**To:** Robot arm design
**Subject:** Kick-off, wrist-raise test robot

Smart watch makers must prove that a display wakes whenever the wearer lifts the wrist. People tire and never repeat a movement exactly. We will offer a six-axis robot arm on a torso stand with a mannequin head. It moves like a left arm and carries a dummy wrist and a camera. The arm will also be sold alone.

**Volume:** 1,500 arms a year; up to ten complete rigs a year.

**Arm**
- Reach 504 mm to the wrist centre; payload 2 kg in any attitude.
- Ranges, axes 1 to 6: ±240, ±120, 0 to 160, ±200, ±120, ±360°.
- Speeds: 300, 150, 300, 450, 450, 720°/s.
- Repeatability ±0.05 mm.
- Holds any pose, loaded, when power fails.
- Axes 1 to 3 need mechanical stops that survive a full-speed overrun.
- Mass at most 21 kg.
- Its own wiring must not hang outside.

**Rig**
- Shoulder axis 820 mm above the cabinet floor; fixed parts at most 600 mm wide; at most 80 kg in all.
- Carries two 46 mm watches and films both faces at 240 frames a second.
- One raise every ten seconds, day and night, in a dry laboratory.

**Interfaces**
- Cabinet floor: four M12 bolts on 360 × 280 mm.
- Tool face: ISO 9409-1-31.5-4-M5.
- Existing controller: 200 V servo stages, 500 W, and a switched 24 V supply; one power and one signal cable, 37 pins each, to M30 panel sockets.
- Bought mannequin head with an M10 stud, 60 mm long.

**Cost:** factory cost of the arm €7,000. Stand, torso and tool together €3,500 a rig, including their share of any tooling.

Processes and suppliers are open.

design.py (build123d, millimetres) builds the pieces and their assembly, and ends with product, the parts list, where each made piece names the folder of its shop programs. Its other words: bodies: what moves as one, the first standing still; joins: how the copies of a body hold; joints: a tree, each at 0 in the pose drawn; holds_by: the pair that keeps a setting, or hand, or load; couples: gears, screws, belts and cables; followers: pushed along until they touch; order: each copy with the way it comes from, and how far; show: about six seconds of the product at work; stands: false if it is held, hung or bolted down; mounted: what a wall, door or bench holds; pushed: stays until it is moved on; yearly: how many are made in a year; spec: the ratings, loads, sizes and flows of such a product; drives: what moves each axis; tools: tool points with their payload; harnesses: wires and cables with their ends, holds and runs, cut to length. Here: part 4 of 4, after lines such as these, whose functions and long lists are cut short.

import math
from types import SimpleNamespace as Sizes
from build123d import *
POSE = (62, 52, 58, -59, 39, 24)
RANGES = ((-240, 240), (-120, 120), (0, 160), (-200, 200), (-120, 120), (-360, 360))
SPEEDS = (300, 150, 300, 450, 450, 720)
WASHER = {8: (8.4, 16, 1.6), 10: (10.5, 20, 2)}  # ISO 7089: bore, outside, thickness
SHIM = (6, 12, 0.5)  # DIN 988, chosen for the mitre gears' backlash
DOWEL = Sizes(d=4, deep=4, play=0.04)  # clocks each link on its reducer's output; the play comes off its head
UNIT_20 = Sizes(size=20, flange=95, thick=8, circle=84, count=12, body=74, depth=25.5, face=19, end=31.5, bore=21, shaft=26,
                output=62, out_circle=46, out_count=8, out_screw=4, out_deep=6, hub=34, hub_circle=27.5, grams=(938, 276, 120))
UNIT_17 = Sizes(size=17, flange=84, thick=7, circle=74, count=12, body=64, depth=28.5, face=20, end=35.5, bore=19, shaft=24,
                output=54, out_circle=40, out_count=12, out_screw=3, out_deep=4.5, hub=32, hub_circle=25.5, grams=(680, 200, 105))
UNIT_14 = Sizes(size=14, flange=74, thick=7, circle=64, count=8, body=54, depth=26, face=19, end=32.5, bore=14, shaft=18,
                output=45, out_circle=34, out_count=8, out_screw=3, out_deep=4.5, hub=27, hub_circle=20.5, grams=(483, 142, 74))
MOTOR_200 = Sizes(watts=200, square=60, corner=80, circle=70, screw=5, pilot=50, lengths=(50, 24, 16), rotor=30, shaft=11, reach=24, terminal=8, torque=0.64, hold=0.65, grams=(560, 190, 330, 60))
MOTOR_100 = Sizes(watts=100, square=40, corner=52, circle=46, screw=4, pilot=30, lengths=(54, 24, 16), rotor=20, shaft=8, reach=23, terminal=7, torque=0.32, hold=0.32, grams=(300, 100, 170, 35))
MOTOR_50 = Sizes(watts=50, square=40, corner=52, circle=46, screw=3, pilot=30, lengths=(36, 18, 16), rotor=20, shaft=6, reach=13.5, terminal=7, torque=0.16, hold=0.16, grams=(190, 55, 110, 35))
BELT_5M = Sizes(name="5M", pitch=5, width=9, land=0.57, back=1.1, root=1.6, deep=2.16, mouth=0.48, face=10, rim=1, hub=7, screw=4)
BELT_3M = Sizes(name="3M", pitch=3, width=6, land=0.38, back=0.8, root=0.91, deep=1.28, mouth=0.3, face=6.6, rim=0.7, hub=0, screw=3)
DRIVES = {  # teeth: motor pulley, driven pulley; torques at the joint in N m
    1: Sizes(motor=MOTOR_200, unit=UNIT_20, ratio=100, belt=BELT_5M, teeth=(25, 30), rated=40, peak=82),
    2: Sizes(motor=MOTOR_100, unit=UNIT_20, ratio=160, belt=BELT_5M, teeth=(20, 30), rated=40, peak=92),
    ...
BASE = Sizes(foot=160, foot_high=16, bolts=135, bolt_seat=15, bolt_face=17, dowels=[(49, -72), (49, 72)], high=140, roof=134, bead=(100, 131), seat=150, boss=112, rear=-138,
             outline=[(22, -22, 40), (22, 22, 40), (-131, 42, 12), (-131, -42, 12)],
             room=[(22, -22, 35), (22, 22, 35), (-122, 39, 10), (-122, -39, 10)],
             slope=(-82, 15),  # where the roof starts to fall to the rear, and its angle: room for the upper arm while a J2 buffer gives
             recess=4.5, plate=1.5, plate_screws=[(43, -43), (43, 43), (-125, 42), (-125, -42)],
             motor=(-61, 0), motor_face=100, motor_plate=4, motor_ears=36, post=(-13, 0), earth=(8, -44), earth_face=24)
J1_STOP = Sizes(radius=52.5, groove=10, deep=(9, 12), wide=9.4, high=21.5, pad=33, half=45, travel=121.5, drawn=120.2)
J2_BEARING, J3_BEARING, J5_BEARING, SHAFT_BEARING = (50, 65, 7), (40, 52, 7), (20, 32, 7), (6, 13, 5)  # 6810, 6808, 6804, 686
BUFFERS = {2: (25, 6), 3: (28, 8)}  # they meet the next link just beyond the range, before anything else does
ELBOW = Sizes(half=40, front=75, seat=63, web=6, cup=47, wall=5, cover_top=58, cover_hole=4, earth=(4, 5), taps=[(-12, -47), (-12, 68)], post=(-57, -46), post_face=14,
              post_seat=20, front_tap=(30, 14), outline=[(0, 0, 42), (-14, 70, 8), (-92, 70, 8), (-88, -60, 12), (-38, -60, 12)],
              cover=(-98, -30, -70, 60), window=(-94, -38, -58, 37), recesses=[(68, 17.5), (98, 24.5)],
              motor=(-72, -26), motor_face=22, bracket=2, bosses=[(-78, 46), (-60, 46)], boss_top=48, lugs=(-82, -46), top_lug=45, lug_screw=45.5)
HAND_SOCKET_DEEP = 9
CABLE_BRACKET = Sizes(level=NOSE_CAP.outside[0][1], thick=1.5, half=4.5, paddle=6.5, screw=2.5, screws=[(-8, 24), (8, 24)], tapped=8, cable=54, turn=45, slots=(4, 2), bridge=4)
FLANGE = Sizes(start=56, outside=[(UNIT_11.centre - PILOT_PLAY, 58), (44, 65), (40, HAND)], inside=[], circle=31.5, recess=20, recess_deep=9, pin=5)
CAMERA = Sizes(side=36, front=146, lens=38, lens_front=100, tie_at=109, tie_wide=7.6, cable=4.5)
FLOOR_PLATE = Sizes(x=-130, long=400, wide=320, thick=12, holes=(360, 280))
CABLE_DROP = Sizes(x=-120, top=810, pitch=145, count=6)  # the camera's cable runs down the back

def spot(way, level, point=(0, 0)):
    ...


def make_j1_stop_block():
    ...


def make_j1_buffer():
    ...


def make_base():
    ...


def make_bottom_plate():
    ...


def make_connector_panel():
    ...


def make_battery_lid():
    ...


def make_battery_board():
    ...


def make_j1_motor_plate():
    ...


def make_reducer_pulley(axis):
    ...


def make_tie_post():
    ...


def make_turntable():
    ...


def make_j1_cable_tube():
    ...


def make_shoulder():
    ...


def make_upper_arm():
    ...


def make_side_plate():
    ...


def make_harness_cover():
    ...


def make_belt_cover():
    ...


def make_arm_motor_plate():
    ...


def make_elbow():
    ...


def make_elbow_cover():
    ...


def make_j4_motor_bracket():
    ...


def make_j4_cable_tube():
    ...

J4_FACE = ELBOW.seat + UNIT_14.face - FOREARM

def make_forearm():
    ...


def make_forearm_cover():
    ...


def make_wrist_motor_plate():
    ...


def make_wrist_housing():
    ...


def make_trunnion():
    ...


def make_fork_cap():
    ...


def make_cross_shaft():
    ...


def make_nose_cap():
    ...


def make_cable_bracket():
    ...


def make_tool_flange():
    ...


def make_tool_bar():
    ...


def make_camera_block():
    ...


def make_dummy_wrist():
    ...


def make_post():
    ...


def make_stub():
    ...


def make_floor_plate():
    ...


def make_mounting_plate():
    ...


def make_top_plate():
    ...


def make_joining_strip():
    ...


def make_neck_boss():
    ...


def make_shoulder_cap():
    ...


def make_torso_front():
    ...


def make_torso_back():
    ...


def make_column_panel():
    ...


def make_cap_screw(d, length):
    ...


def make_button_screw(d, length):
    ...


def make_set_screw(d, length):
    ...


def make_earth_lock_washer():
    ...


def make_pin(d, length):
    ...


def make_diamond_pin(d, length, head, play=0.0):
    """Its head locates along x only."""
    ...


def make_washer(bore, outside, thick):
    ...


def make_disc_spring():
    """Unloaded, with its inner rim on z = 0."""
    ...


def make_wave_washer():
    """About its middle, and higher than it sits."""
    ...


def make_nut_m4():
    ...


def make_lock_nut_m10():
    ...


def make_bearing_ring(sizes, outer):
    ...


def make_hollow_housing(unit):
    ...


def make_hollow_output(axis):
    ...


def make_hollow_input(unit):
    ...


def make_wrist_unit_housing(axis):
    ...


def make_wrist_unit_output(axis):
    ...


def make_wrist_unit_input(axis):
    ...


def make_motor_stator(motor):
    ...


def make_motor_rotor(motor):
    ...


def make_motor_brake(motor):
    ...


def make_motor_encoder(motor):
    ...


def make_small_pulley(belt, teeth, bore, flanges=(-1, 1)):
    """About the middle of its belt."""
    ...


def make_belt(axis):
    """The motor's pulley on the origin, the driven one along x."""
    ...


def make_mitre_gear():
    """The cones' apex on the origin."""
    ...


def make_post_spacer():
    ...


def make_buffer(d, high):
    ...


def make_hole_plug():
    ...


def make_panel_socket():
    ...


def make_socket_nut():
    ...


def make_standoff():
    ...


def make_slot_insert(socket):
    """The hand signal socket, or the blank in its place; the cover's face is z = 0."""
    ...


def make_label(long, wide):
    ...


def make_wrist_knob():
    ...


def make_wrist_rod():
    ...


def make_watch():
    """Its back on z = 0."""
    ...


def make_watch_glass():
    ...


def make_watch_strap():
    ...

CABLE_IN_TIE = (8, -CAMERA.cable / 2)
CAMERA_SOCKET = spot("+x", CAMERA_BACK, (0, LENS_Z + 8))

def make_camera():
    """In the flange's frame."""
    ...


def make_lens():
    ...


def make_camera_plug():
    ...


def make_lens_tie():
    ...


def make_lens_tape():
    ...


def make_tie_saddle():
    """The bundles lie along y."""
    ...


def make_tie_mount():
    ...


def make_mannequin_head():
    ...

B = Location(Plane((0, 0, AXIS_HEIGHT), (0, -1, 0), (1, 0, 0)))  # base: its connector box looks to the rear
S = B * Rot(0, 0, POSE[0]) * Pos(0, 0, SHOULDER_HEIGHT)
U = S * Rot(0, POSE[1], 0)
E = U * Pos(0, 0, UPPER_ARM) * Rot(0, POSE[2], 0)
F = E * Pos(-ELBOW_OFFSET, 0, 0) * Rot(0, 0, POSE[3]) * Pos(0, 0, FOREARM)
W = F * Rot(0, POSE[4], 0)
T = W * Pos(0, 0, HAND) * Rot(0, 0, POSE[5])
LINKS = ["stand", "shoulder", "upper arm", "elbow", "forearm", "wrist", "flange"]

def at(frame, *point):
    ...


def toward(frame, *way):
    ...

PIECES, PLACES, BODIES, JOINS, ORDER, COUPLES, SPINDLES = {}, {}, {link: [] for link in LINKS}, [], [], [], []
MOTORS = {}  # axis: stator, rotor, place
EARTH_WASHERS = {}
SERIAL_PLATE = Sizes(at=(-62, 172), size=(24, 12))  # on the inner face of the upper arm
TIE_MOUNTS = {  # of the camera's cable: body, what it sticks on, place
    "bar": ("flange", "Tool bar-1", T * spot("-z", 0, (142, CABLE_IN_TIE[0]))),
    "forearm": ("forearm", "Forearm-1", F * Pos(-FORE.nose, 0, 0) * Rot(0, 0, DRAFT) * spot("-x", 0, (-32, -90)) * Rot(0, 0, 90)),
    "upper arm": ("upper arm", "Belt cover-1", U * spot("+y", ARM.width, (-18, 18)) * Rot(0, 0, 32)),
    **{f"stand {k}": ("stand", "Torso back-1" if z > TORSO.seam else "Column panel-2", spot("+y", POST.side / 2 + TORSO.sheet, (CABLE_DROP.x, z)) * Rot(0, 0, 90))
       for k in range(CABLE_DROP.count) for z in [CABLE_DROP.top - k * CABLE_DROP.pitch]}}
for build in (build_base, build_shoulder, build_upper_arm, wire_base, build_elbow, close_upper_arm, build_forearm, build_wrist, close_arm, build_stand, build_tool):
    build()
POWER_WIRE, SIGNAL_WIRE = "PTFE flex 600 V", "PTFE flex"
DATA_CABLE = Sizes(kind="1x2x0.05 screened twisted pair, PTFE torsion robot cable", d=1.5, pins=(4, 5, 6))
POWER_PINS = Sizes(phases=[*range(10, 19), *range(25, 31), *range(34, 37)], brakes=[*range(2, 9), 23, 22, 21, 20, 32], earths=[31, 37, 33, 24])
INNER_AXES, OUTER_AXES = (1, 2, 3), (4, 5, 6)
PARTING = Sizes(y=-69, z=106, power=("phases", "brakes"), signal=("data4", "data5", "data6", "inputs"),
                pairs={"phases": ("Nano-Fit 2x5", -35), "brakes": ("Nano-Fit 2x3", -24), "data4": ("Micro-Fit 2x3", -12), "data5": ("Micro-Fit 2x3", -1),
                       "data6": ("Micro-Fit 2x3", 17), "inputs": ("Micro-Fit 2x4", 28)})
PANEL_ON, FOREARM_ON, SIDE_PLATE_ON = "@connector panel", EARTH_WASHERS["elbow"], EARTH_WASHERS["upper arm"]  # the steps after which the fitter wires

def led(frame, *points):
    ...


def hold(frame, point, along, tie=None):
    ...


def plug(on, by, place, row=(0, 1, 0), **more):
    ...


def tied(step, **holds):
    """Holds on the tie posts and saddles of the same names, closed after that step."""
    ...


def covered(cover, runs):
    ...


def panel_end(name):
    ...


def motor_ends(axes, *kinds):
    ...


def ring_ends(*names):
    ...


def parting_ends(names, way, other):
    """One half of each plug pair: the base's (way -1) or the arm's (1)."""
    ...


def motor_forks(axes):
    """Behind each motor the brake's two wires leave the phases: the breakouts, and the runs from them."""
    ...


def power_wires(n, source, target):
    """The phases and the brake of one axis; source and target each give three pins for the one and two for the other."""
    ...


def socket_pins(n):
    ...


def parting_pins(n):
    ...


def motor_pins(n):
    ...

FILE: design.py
def earth_wires(*links):
    return [["PE", a, b, f"AWG{size} {POWER_WIRE} green-yellow", 0] for a, b, size in links]


def encoder_feed(sources, end):
    nets = (("BAT", "violet", 0), ("GND", "black", 0.06), ("VENC", "red", 0.06))
    return [[net, source, f"{end}.{k + 1}", f"AWG30 {SIGNAL_WIRE} {colour}", amps] for k, ((net, colour, amps), source) in enumerate(zip(nets, sources))]


def data_cable(n, source, pins, end):
    cores = ((f"DATA{n}+", "green", 0.02), (f"DATA{n}-", "yellow", 0.02), (f"SCREEN{n}", "screen", 0))
    return {"kind": DATA_CABLE.kind, "d": DATA_CABLE.d, "from": source, "to": end,
            "cores": [[net, str(a), str(b), colour, amps] for (net, colour, amps), a, b in zip(cores, pins, DATA_CABLE.pins)]}


def hand_wires(source, first, end):
    nets = [("+24V", "brown", 0.5), ("0V", "blue", 0.5)] + [(f"IN{n}", "grey", 0.01) for n in range(1, 5)]
    return [[net, f"{source}.{first + k}", f"{end}.{k + 1}", f"AWG30 {SIGNAL_WIRE} {colour}", amps] for k, (net, colour, amps) in enumerate(nets)]

def base_power_harness():
    wires = [wire for n in DRIVES for wire in power_wires(n, socket_pins, motor_pins if n in INNER_AXES else parting_pins)]
    from_socket = (("panel earth.1", 20), ("stand earth.1", 20), ("shoulder earth.1", 22), ("motor1.4", 26))
    wires += earth_wires(*[(f"panel.{pin}", *to) for pin, to in zip(POWER_PINS.earths, from_socket)], ("shoulder earth.1", "upper arm earth.1", 22),
                         *[("upper arm earth.1", *to) for to in (("phases.10", 22), ("motor2.4", 26), ("motor3.4", 26))])
    forks, tails = motor_forks(INNER_AXES)
    sleeved = [["y0", 76, *led(B, (-86, -38, 33), (-58, -40, 29)), "y1", 42, "base"],
               ["y1", 43, *led(B, (-26, -23, 22), (-25, -12, 18)), "fork1"],
               ["base", 260, *led(B, (8, 11, 58), (8, 11, 83), (-1, 5, 106), (-4, 2, 126), (-4, -1, 150), (-3, -3, 175)), *led(S, (2, 3, -70), (6, 7, -29)), "shoulder"],
               ["shoulder", 132, *led(S, (5, -20, 5)), *led(U, (3, -48, 3), (-6, -60, 25)), "arm low", 36, "y2"],
               ["y2", 52, *led(U, (-7, -48, 110)), "fork2"],
               ["y2", 65, *led(U, (-13, -50, 119)), "fork3"],
               ["arm low", 48, "phases"],
               ["arm low", 41, "brakes"]]
    bare = [["panel", 26, "y0"],
            ["y0", 60, *led(B, (-116, -18, 27), (-128, -3, 27)), "panel earth"],
            ["y1", 42, *led(B, (-18, -36, 23)), "stand earth"],
            ["shoulder", 43, *led(S, (10, -4, 4), (15, 3, 8)), "shoulder earth"],
            ["y2", 33, *led(U, (-15, -56, 79)), "upper arm earth"]]
    return {"name": "Base power", "after": EARTH_WASHERS["panel"], "wires": wires, "runs": covered("braid", sleeved) + bare + tails,
            "ends": {**panel_end("Power"), **motor_ends(INNER_AXES, "motor", "brake"), **ring_ends("panel", "stand", "shoulder", "upper arm"),
                     **parting_ends(PARTING.power, -1, "Arm power")},
            "holds": {"y0": hold(B, (-102, -29, 37), (1, -0.5, -0.3)), "y1": hold(B, (-34, -31, 31), (1, 0.8, 0.25)), "y2": hold(U, (-8, -55, 94), (0, 0, 1)), **forks,
                      **tied(PANEL_ON, base=(B, (-8.3, -4.7, 46.5), (1, 1, 0.6)), shoulder=(S, (6.7, -1, -7), (0, -0.45, 1))),
                      **tied(SIDE_PLATE_ON, arm_low=(U, (-13.5, -64, 62), (0, 0, 1)))}}


def arm_power_harness():
    wires = [wire for n in OUTER_AXES for wire in power_wires(n, parting_pins, motor_pins)]
    wires += earth_wires(("phases.10", "elbow earth.1", 22), ("elbow earth.1", "forearm earth.1", 22), ("elbow earth.1", "motor4.4", 26),
                         ("forearm earth.1", "motor5.4", 26), ("forearm earth.1", "motor6.4", 26))
    forks, tails = motor_forks(OUTER_AXES)
    sleeved = [["phases", 64, "arm high"],
               ["brakes", 56, "arm high"],
               ["arm high", 133, *led(U, (-2, -61, 205), (1, -50, 227)), *led(E, (0, -22, 4)), "elbow", 49, *led(E, (-18, 0, -27)), "y3"],
               ["y3", 44, *led(E, (-43, 2, -60)), "elbow rear"],
               ["y3", 100, *led(E, (-41, -8, -54), (-46, -24, -54), (-48, -39, -53), (-62, -50, -52)), "fork4"],
               ["elbow rear", 184, *led(E, (-50, -2, 22)), *led(F, (0, 2, -184), (10, -8, -172)), "forearm"],
               ["forearm", 62, *led(F, (35, -17, -154), (34, -32, -147), (28, -35, -142)), "fork5"],
               ["forearm", 100, *led(F, (35, -4, -145), (33, 24, -124), (27, 34, -115)), "fork6"]]
    bare = [["elbow", 36, *led(E, (-13, 0, -8), (-17, 3, 1)), "elbow earth"],
            ["forearm", 50, *led(F, (36, -18, -159), (35, -30, -152)), "forearm earth"]]
    return {"name": "Arm power", "after": FOREARM_ON, "wires": wires, "runs": covered("braid", sleeved) + bare + tails,
            "ends": {**parting_ends(PARTING.power, 1, "Base power"), **motor_ends(OUTER_AXES, "motor", "brake"), **ring_ends("elbow", "forearm")},
            "holds": {"y3": hold(E, (-29, 0, -43), (-1, 0, -1)), **forks, **tied(SIDE_PLATE_ON, arm_high=(U, (-1.5, -63.4, 158), (0, 0, 1))),
                      **tied(FOREARM_ON, elbow=(E, (-5.4, -4, -3.9), (-0.5, 0.45, -0.85)), elbow_rear=(E, (-53.2, 5, ELBOW.post[1]), (0, 0, 1)),
                             forearm=(F, (25, -15.1, -168.5), (0.85, 0, 0.5)))}}


def base_signal_harness():
    ends = {n: f"encoder{n}" if n in INNER_AXES else f"data{n}" for n in DRIVES}
    wires = [[net, f"panel.{13 + k}", f"inlet.{k + 1}", f"AWG28 {SIGNAL_WIRE} {colour}", amps]
             for k, (net, colour, amps) in enumerate((("+5V", "red", 0.4), ("GND", "black", 0.4), ("SENSE", "violet", 0)))]
    wires += hand_wires("panel", 16, "inputs") + [wire for n in DRIVES for wire in encoder_feed([f"feed.{6 * k + n}" for k in range(3)], ends[n])]
    sleeved = [["y0", 78, *led(B, (-86, 39, 37), (-58, 40, 36)), "y1", 42, "base"],
               ["y1", 41, *led(B, (-25, 22, 28), (-26, 10, 30)), "encoder1"],
               ["base", 254, *led(B, (8, -11, 64), (12, -12, 89), (4, -2, 109), (3, 3, 131), (0, 4, 154), (-2, 4, 176)), *led(S, (-10, 8, -70), (-8, 7, -28)), "shoulder"],
               ["shoulder", 136, *led(S, (-5, -20, 5)), *led(U, (-4, -54, -2), (-4, -68, 25)), "arm low"],
               ["arm low", 105, *led(U, (4, -56, 92), (8, -44, 111), (9, -20, 114)), "encoder2"],
               ["arm low", 105, *led(U, (-1, -56, 92), (-10, -46, 112), (-15, -20, 114)), "encoder3"],
               *[["arm low", length, name] for name, length in zip(PARTING.signal, (39, 38, 48, 57))]]
    twisted = [["inlet", 75, *led(B, (-108, 14, 76), (-112, 20, 56)), "y0"],
               ["feed", 82, *led(B, (-106, -6, 76), (-109, 10, 52)), "y0"]]
    return {"name": "Base signal", "after": EARTH_WASHERS["panel"], "wires": wires,
            "cables": [data_cable(n, "panel", (2 * n - 1, 2 * n, 21 + n), ends[n]) for n in DRIVES],
            "runs": [["panel", 27, "y0"]] + covered("grey braid", sleeved) + covered("twisted", twisted),
            "ends": {**panel_end("Signal"), **motor_ends(INNER_AXES, "encoder"), **parting_ends(PARTING.signal, -1, "Arm signal"),
                     "inlet": {"board": "Battery board-1", "ref": "J1"}, "feed": {"board": "Battery board-1", "ref": "J2"}},
            "holds": {"y0": hold(B, (-102, 30, 41), (1, 0.9, -0.3)), "y1": hold(B, (-34, 31, 39), (1, -0.8, 0.25)),
                      **tied(PANEL_ON, base=(B, (-8.4, 4.6, 54.5), (1, -1, 0.6)), shoulder=(S, (-6.5, -1, -7), (0, -0.45, 1))),
                      **tied(SIDE_PLATE_ON, arm_low=(U, (-6.5, -64, 62), (0, 0, 1)))}}


def arm_signal_harness():
    wires = hand_wires("inputs", 1, "hand") + [wire for n in OUTER_AXES for wire in encoder_feed([f"data{n}.{k}" for k in (1, 2, 3)], f"encoder{n}")]
    sleeved = [*[[name, length, "arm high"] for name, length in zip(PARTING.signal, (52, 48, 50, 56))],
               ["arm high", 146, *led(U, (3, -67, 205), (-1, -57, 232)), *led(E, (10, -22, -1)), "elbow", 55, *led(E, (-11, 3, -31)), "y3"],
               ["y3", 54, *led(E, (-48, 8, -62)), "elbow rear"],
               ["y3", 98, *led(E, (-40, -4, -50), (-43, -22, -45), (-45, -38, -40), (-56, -49, -34)), "encoder4"],
               ["elbow rear", 189, *led(E, (-50, 2.3, 22)), *led(F, (0, -2, -184), (9, -18, -172)), "forearm"],
               ["forearm", 83, *led(F, (34, -28, -159), (27, -21, -153)), "encoder5"],
               ["forearm", 115, *led(F, (36, -12, -138), (34, 16, -116), (27, 20, -100)), "encoder6"],
               ["forearm", 75, *led(F, (34, -30, -159), (24, -36, -165), (8, -29, -172)), "hand"]]
    return {"name": "Arm signal", "after": FOREARM_ON, "wires": wires, "runs": covered("grey braid", sleeved),
            "cables": [data_cable(n, f"data{n}", DATA_CABLE.pins, f"encoder{n}") for n in OUTER_AXES],
            "ends": {**parting_ends(PARTING.signal, 1, "Base signal"), **motor_ends(OUTER_AXES, "encoder"),
                     "hand": plug("Hand socket-1", "JST GH 6", PLACES["Hand socket"][0] * spot("-z", -HAND_SOCKET_DEEP), (1, 0, 0))},
            "holds": {"y3": hold(E, (-28, 7, -45), (-1, 0.1, -0.7)), **tied(SIDE_PLATE_ON, arm_high=(U, (5.5, -63.4, 158), (0, 0, 1))),
                      **tied(FOREARM_ON, elbow=(E, (5.3, -4, -10.1), (-0.5, 0.45, -0.85)), elbow_rear=(E, (-60.8, 5, ELBOW.post[1]), (0, 0, 1)),
                             forearm=(F, (25, -26.8, -168.5), (0.85, 0, 0.5)))}}


def camera_harness():
    mounts = {name: hold(place, (0, 0, 4.5 + CAMERA.cable / 2), (1, 0, 0), f"Tie mount-{k + 1}") for k, (name, (_, _, place)) in enumerate(TIE_MOUNTS.items())}
    down = [step for k in range(1, CABLE_DROP.count) for step in (CABLE_DROP.pitch + 0.5, f"stand {k}")]
    bracket = W * Pos(0, CABLE_BRACKET.cable, CABLE_BRACKET.level) * Rot(0, 0, -CABLE_BRACKET.turn)
    mounts["wrist"] = hold(bracket, (0, 0, -CAMERA.cable / 2), (-1, 0, 0), "Cable bracket-1")
    # The spare loop behind the bar winds round the flange as J6 turns; the loop under the wrist follows J5
    return {"name": "Camera", "cables": [{"kind": "black USB cable, high-flex robot cable", "d": CAMERA.cable, "from": "camera", "to": "pc", "amps": 0.6}],
            "ends": {"camera": plug("Camera-1", "micro USB", T * CAMERA_SOCKET * Pos(0, 0, 28), drawn="Camera plug-1"),
                     "pc": {"by": "open", "at": [CABLE_DROP.x, FLOOR_PLATE.wide / 2 + 50, 10], "out": [0, -1, 0]}},
            "holds": {"lens": {"by": "Lens tie-1", **hold(T, (CAMERA.tie_at, *CABLE_IN_TIE), (-1, 0, 0))}, **mounts},
            "runs": [["camera", 182, *led(T, (234, 2, 65), (228, 6, 20), (190, 8, -5)), "bar", 33.5, "lens",
                      440, *led(W, (45, 45, 55), (5, 60, 15), (15, 65, -40), (65, 60, -40), (70, 40, 15), (35, 30, 50)), "wrist",
                      470, *led(F, (-25, 75, 85), (-85, 45, 120), (-120, -5, 105), (-110, -40, 45), (-75, -38, -20)), "forearm",
                      720, *led(F, (-54, -32, -205)), [568, -85, 610], [606, -60, 654], [620, -35, 695], [600, -10, 730], [502, 45, 780], [436, 70, 797], "upper arm",
                      1080, [230, 130, 830], [170, 260, 860], [40, 350, 890], [-90, 290, 920], [-120, 150, 900], "stand 0", *down, 145, "pc"]]}


HARNESSES = [base_power_harness(), base_signal_harness(), arm_power_harness(), arm_signal_harness(), camera_harness()]


def copies(piece, shape):
    return [place * shape for place in PLACES[piece]]


if __name__ == "__main__":
    assembly = Compound(children=[
        *copies("Base", make_base()),  # Base
        *copies("Reducer pulley 20", make_reducer_pulley(1)),  # Reducer pulley 20
        *copies("J1 motor plate", make_j1_motor_plate()),  # J1 motor plate
        *copies("Tie post", make_tie_post()),  # Tie post
        *copies("J1 stop block", make_j1_stop_block()),  # J1 stop block
        *copies("J1 buffer", make_j1_buffer()),  # J1 buffer
        *copies("J1 cable tube", make_j1_cable_tube()),  # J1 cable tube
        *copies("Turntable", make_turntable()),  # Turntable
        *copies("Shoulder", make_shoulder()),  # Shoulder
        *copies("Upper arm", make_upper_arm()),  # Upper arm
        *copies("Arm motor plate", make_arm_motor_plate()),  # Arm motor plate
        *copies("Reducer pulley 17", make_reducer_pulley(3)),  # Reducer pulley 17
        *copies("Elbow", make_elbow()),  # Elbow
        *copies("Reducer pulley 14", make_reducer_pulley(4)),  # Reducer pulley 14
        *copies("J4 motor bracket", make_j4_motor_bracket()),  # J4 motor bracket
        *copies("Side plate", make_side_plate()),  # Side plate
        *copies("J4 cable tube", make_j4_cable_tube()),  # J4 cable tube
        *copies("Forearm", make_forearm()),  # Forearm
        *copies("Wrist motor plate", make_wrist_motor_plate()),  # Wrist motor plate
        *copies("Wrist housing", make_wrist_housing()),  # Wrist housing
        *copies("Trunnion", make_trunnion()),  # Trunnion
        *copies("Cross shaft", make_cross_shaft()),  # Cross shaft
        *copies("Fork cap", make_fork_cap()),  # Fork cap
        *copies("Nose cap", make_nose_cap()),  # Nose cap
        *copies("Cable bracket", make_cable_bracket()),  # Cable bracket
        *copies("Tool flange", make_tool_flange()),  # Tool flange
        *copies("Connector panel", make_connector_panel()),  # Connector panel
        *copies("Battery lid", make_battery_lid()),  # Battery lid
        *copies("Battery board", make_battery_board()),  # Battery board
        *copies("Bottom plate", make_bottom_plate()),  # Bottom plate
        *copies("Elbow cover", make_elbow_cover()),  # Elbow cover
        *copies("Belt cover", make_belt_cover()),  # Belt cover
        *copies("Harness cover", make_harness_cover()),  # Harness cover
        *copies("Forearm cover", make_forearm_cover()),  # Forearm cover
        *copies("Floor plate", make_floor_plate()),  # Floor plate
        *copies("Post", make_post()),  # Post
        *copies("Stub", make_stub()),  # Stub
        *copies("Mounting plate", make_mounting_plate()),  # Mounting plate
        *copies("Top plate", make_top_plate()),  # Top plate
        *copies("Neck boss", make_neck_boss()),  # Neck boss
        *copies("Joining strip", make_joining_strip()),  # Joining strip
        *copies("Shoulder cap", make_shoulder_cap()),  # Shoulder cap
        *copies("Column panel", make_column_panel()),  # Column panel
        *copies("Torso front", make_torso_front()),  # Torso front
        *copies("Torso back", make_torso_back()),  # Torso back
        *copies("Tool bar", make_tool_bar()),  # Tool bar
        *copies("Camera block", make_camera_block()),  # Camera block
        *copies("Dummy wrist", make_dummy_wrist()),  # Dummy wrist
        *copies("J1 reducer housing", make_hollow_housing(UNIT_20)),  # J1 reducer housing
        *copies("J1 reducer output", make_hollow_output(1)),  # J1 reducer output
        *copies("J1 reducer wave generator", make_hollow_input(UNIT_20)),  # J1 reducer wave generator
        *copies("Motor 200 W stator", make_motor_stator(MOTOR_200)),  # Motor 200 W stator
        *copies("Motor 200 W rotor", make_motor_rotor(MOTOR_200)),  # Motor 200 W rotor
        *copies("Motor 200 W brake", make_motor_brake(MOTOR_200)),  # Motor 200 W brake
        *copies("Motor 200 W encoder", make_motor_encoder(MOTOR_200)),  # Motor 200 W encoder
        *copies("Pulley 5M 25 teeth bore 11", make_small_pulley(BELT_5M, 25, 11)),  # Pulley 5M 25 teeth bore 11
        *copies("J1 belt", make_belt(1)),  # J1 belt
        *copies("Post spacer", make_post_spacer()),  # Post spacer
        *copies("Earth lock washer", make_earth_lock_washer()),  # Earth lock washer
        *copies("J2 reducer housing", make_hollow_housing(UNIT_20)),  # J2 reducer housing
        *copies("J2 reducer output", make_hollow_output(2)),  # J2 reducer output
        *copies("J2 reducer wave generator", make_hollow_input(UNIT_20)),  # J2 reducer wave generator
        *copies("Motor 100 W stator", make_motor_stator(MOTOR_100)),  # Motor 100 W stator
        *copies("Motor 100 W rotor", make_motor_rotor(MOTOR_100)),  # Motor 100 W rotor
        *copies("Motor 100 W brake", make_motor_brake(MOTOR_100)),  # Motor 100 W brake
        *copies("Motor 100 W encoder", make_motor_encoder(MOTOR_100)),  # Motor 100 W encoder
        *copies("Pulley 5M 20 teeth bore 8", make_small_pulley(BELT_5M, 20, 8)),  # Pulley 5M 20 teeth bore 8
        *copies("J2 belt", make_belt(2)),  # J2 belt
        *copies("J3 reducer housing", make_hollow_housing(UNIT_17)),  # J3 reducer housing
        *copies("J3 reducer output", make_hollow_output(3)),  # J3 reducer output
        *copies("J3 reducer wave generator", make_hollow_input(UNIT_17)),  # J3 reducer wave generator
        *copies("Pulley 5M 25 teeth bore 8", make_small_pulley(BELT_5M, 25, 8)),  # Pulley 5M 25 teeth bore 8
        *copies("J3 belt", make_belt(3)),  # J3 belt
        *copies("J2 buffer", make_buffer(*BUFFERS[2])),  # J2 buffer
        *copies("J3 buffer", make_buffer(*BUFFERS[3])),  # J3 buffer
        *copies("Serial plate", make_label(*SERIAL_PLATE.size)),  # Serial plate
        *copies("J4 reducer housing", make_hollow_housing(UNIT_14)),  # J4 reducer housing
        *copies("J4 reducer output", make_hollow_output(4)),  # J4 reducer output
        *copies("J4 reducer wave generator", make_hollow_input(UNIT_14)),  # J4 reducer wave generator
        *copies("Motor 50 W stator", make_motor_stator(MOTOR_50)),  # Motor 50 W stator
        *copies("Motor 50 W rotor", make_motor_rotor(MOTOR_50)),  # Motor 50 W rotor
        *copies("Motor 50 W brake", make_motor_brake(MOTOR_50)),  # Motor 50 W brake
        *copies("Motor 50 W encoder", make_motor_encoder(MOTOR_50)),  # Motor 50 W encoder
        *copies("Pulley 3M 24 teeth bore 6 one flange", make_small_pulley(BELT_3M, 24, 6, flanges=[-1])),  # Pulley 3M 24 teeth bore 6 one flange
        *copies("J4 belt", make_belt(4)),  # J4 belt
        *copies("J2 support bearing outer ring", make_bearing_ring(J2_BEARING, outer=True)),  # J2 support bearing outer ring
        *copies("J2 support bearing inner ring", make_bearing_ring(J2_BEARING, outer=False)),  # J2 support bearing inner ring
        *copies("J3 support bearing outer ring", make_bearing_ring(J3_BEARING, outer=True)),  # J3 support bearing outer ring
        *copies("J3 support bearing inner ring", make_bearing_ring(J3_BEARING, outer=False)),  # J3 support bearing inner ring
        *copies("Diamond dowel", make_diamond_pin(DOWEL.d, 2 * DOWEL.deep, DOWEL.deep, DOWEL.play)),  # Diamond dowel
        *copies("Pin 4x12", make_pin(4, 12)),  # Pin 4x12
        *copies("Nut M4", make_nut_m4()),  # Nut M4
        *copies("Hole plug", make_hole_plug()),  # Hole plug
        *copies("Pulley 3M 25 teeth bore 6", make_small_pulley(BELT_3M, 25, 6)),  # Pulley 3M 25 teeth bore 6
        *copies("Pulley 3M 22 teeth bore 6", make_small_pulley(BELT_3M, 22, 6)),  # Pulley 3M 22 teeth bore 6
        *copies("Pulley 3M 20 teeth bore 6 one flange", make_small_pulley(BELT_3M, 20, 6, flanges=[-1])),  # Pulley 3M 20 teeth bore 6 one flange
        *copies("Pin 5x10", make_pin(5, 10)),  # Pin 5x10
        *copies("J5 reducer housing", make_wrist_unit_housing(5)),  # J5 reducer housing
        *copies("J5 reducer output", make_wrist_unit_output(5)),  # J5 reducer output
        *copies("J5 reducer wave generator", make_wrist_unit_input(5)),  # J5 reducer wave generator
        *copies("J5 belt", make_belt(5)),  # J5 belt
        *copies("Cross shaft bearing outer ring", make_bearing_ring(SHAFT_BEARING, outer=True)),  # Cross shaft bearing outer ring
        *copies("Cross shaft bearing inner ring", make_bearing_ring(SHAFT_BEARING, outer=False)),  # Cross shaft bearing inner ring
        *copies("Mitre gear", make_mitre_gear()),  # Mitre gear
        *copies("J5 support bearing outer ring", make_bearing_ring(J5_BEARING, outer=True)),  # J5 support bearing outer ring
        *copies("J5 support bearing inner ring", make_bearing_ring(J5_BEARING, outer=False)),  # J5 support bearing inner ring
        *copies("J6 reducer housing", make_wrist_unit_housing(6)),  # J6 reducer housing
        *copies("J6 reducer output", make_wrist_unit_output(6)),  # J6 reducer output
        *copies("J6 reducer wave generator", make_wrist_unit_input(6)),  # J6 reducer wave generator
        *copies("J6 belt", make_belt(6)),  # J6 belt
        *copies("Wave washer", make_wave_washer()),  # Wave washer
        *copies("Mitre shim", make_washer(*SHIM)),  # Mitre shim
        *copies("Earth stud", make_pin(4, 10)),  # Earth stud
        *copies("Power socket", make_panel_socket()),  # Power socket
        *copies("Socket nut", make_socket_nut()),  # Socket nut
        *copies("Signal socket", make_panel_socket()),  # Signal socket
        *copies("Standoff", make_standoff()),  # Standoff
        *copies("Slot blank", make_slot_insert(socket=False)),  # Slot blank
        *copies("Hand socket", make_slot_insert(socket=True)),  # Hand socket
        *copies("Rating plate 46", make_label(46, 42)),  # Rating plate 46
        *copies("Rating plate 80", make_label(80, 42)),  # Rating plate 80
        *copies("Pin 6x20", make_pin(6, 20)),  # Pin 6x20
        *copies("Diamond pin", make_diamond_pin(5.98, 20, 8)),  # Diamond pin
        *copies("Washer M8", make_washer(*WASHER[8])),  # Washer M8
        *copies("Mannequin head", make_mannequin_head()),  # Mannequin head
        *copies("Washer M10", make_washer(*WASHER[10])),  # Washer M10
        *copies("Lock nut M10", make_lock_nut_m10()),  # Lock nut M10
        *copies("Pin 5x24", make_pin(5, 24)),  # Pin 5x24
        *copies("Camera", make_camera()),  # Camera
        *copies("Lens", make_lens()),  # Lens
        *copies("Camera plug", make_camera_plug()),  # Camera plug
        *copies("Lens tie", make_lens_tie()),  # Lens tie
        *copies("Lens tape", make_lens_tape()),  # Lens tape
        *copies("Wrist rod", make_wrist_rod()),  # Wrist rod
        *copies("Disc spring", make_disc_spring()),  # Disc spring
        *copies("Wrist knob", make_wrist_knob()),  # Wrist knob
        *copies("Watch strap", make_watch_strap()),  # Watch strap
        *copies("Watch", make_watch()),  # Watch
        *copies("Watch glass", make_watch_glass()),  # Watch glass
        *copies("Tie saddle", make_tie_saddle()),  # Tie saddle
        *copies("Tie mount", make_tie_mount()),  # Tie mount
        *copies("Cap screw M3x16 with thread lock", make_cap_screw(3, 16)),  # Cap screw M3x16 with thread lock
        *copies("Cap screw M3x8 with thread lock", make_cap_screw(3, 8)),  # Cap screw M3x8 with thread lock
        *copies("Cap screw M5x12 with thread lock", make_cap_screw(5, 12)),  # Cap screw M5x12 with thread lock
        *copies("Set screw M4x5 with thread lock", make_set_screw(4, 5)),  # Set screw M4x5 with thread lock
        *copies("Cap screw M6x14 with thread lock", make_cap_screw(6, 14)),  # Cap screw M6x14 with thread lock
        *copies("Earth screw", make_button_screw(4, 8)),  # Earth screw
        *copies("Cap screw M4x12 with thread lock", make_cap_screw(4, 12)),  # Cap screw M4x12 with thread lock
        *copies("Cap screw M5x14 with thread lock", make_cap_screw(5, 14)),  # Cap screw M5x14 with thread lock
        *copies("Cap screw M4x10 with thread lock", make_cap_screw(4, 10)),  # Cap screw M4x10 with thread lock
        *copies("Cap screw M4x25 with thread lock", make_cap_screw(4, 25)),  # Cap screw M4x25 with thread lock
        *copies("Cap screw M4x30 with thread lock", make_cap_screw(4, 30)),  # Cap screw M4x30 with thread lock
        *copies("Cap screw M3x10 with thread lock", make_cap_screw(3, 10)),  # Cap screw M3x10 with thread lock
        *copies("Cap screw M3x12 with thread lock", make_cap_screw(3, 12)),  # Cap screw M3x12 with thread lock
        *copies("Button screw M3x8 with thread lock", make_button_screw(3, 8)),  # Button screw M3x8 with thread lock
        *copies("Set screw M3x4 with thread lock", make_set_screw(3, 4)),  # Set screw M3x4 with thread lock
        *copies("Button screw M4x8 with thread lock", make_button_screw(4, 8)),  # Button screw M4x8 with thread lock
        *copies("Cap screw M5x20 with thread lock", make_cap_screw(5, 20)),  # Cap screw M5x20 with thread lock
        *copies("Set screw M8x8 with thread lock", make_set_screw(8, 8)),  # Set screw M8x8 with thread lock
        *copies("Set screw M5x6 with thread lock", make_set_screw(5, 6)),  # Set screw M5x6 with thread lock
        *copies("Cap screw M2.5x8 with thread lock", make_cap_screw(2.5, 8)),  # Cap screw M2.5x8 with thread lock
        *copies("Cap screw M2.5x10 with thread lock", make_cap_screw(2.5, 10)),  # Cap screw M2.5x10 with thread lock
        *copies("Set screw M3x6 with thread lock", make_set_screw(3, 6)),  # Set screw M3x6 with thread lock
        *copies("Button screw M3x8", make_button_screw(3, 8)),  # Button screw M3x8
        *copies("Button screw M4x8", make_button_screw(4, 8)),  # Button screw M4x8
        *copies("Button screw M3x8 with nylon patch", make_button_screw(3, 8)),  # Button screw M3x8 with nylon patch
        *copies("Cap screw M3x8 with nylon patch", make_cap_screw(3, 8)),  # Cap screw M3x8 with nylon patch
        *copies("Cap screw M8x30 with thread lock", make_cap_screw(8, 30)),  # Cap screw M8x30 with thread lock
        *copies("Button screw M4x6", make_button_screw(4, 6)),  # Button screw M4x6
        *copies("Cap screw M4x65 with thread lock", make_cap_screw(4, 65)),  # Cap screw M4x65 with thread lock
    ])

AXES = [(B * Pos(0, 0, BASE.seat + 10), (0, 0, 1)), (S, (0, 1, 0)), (E, (0, 1, 0)), (F * Pos(0, 0, J4_FACE - 8), (0, 0, 1)), (F, (0, 1, 0)), (T * Pos(0, 0, -18), (0, 0, 1))]
product = {
    "name": "Six-axis robot arm on a torso stand, for wrist-raise tests",
    "yearly": 1500,  # of the arm; stand, torso and tool are built to order, a few a year
    "pieces": PIECES,
    "bodies": BODIES,
    "joins": JOINS,
    # The ranges are the bare arm's. On this rig the controller also keeps the links off the torso (with the other axes as drawn, J2 within
    # -90 and 105, J3 under 115), and J5 under 90 while the tool bar points back. J1 lies level and carries weight: its ramps take 0.35 s or more
    "joints": [{"name": f"J{k + 1}", "type": "hinge", "on": LINKS[k], "moves": LINKS[k + 1], "at": at(frame), "axis": toward(frame, *axis),
                "range": [end - POSE[k] for end in RANGES[k]]} for k, (frame, axis) in enumerate(AXES)] + SPINDLES
              + [{"name": "J1 stop", "type": "hinge", "on": "stand", "moves": "J1 stop", "at": at(B, 0, 0, BASE.seat), "axis": toward(B),
                  "range": [180 + way * J1_STOP.travel - J1_STOP.drawn for way in (-1, 1)], "holds_by": "load"}],  # the turntable drives it, and it slides back
    "followers": [{"joint": "J1 stop", "between": [f"J1 stop block-{k}", "Turntable-1"], "pushed": True} for k in (1, 2)],
    "couples": COUPLES,
    "drives": [{"joint": f"J{n}", "by": [MOTORS[n].stator, MOTORS[n].rotor], "rated": drive.rated, "peak": drive.peak, "speed": SPEEDS[n - 1], "brake": True,
                **({"with": "J5"} if n == 6 else {})} for n, drive in DRIVES.items()],
    "tools": [{"on": "Tool flange-1", "at": at(T), "payload_kg": 2}],  # the arm's rated load, of which the drawn tool takes half
    "harnesses": HARNESSES,
    "order": ORDER,
    "stands": False,
    "mounted": ["Floor plate-1"],  # by four M12 bolts of the cabinet
    "show": [{"move": {"J1": 24, "J2": 22, "J3": -35, "J4": 30, "J5": -35, "J6": -90}, "seconds": 1.5},
             {"move": {"J1": -35, "J2": 5, "J3": 48, "J4": 55, "J5": -20, "J6": -75}, "seconds": 1.5},
             {"move": {"J1": -40, "J2": 5, "J3": 48, "J4": 60, "J5": -10, "J6": -115}, "seconds": 1},
             {"move": {f"J{n}": 0 for n in DRIVES}, "seconds": 2}],
    "spec": {"grams": 19000 + 53000,  # the arm; stand, torso and tool are an estimate
             "volts": 200, "watts": 500, "mates": [["Tool flange-1", f"PCD {FLANGE.circle}"]]},
}
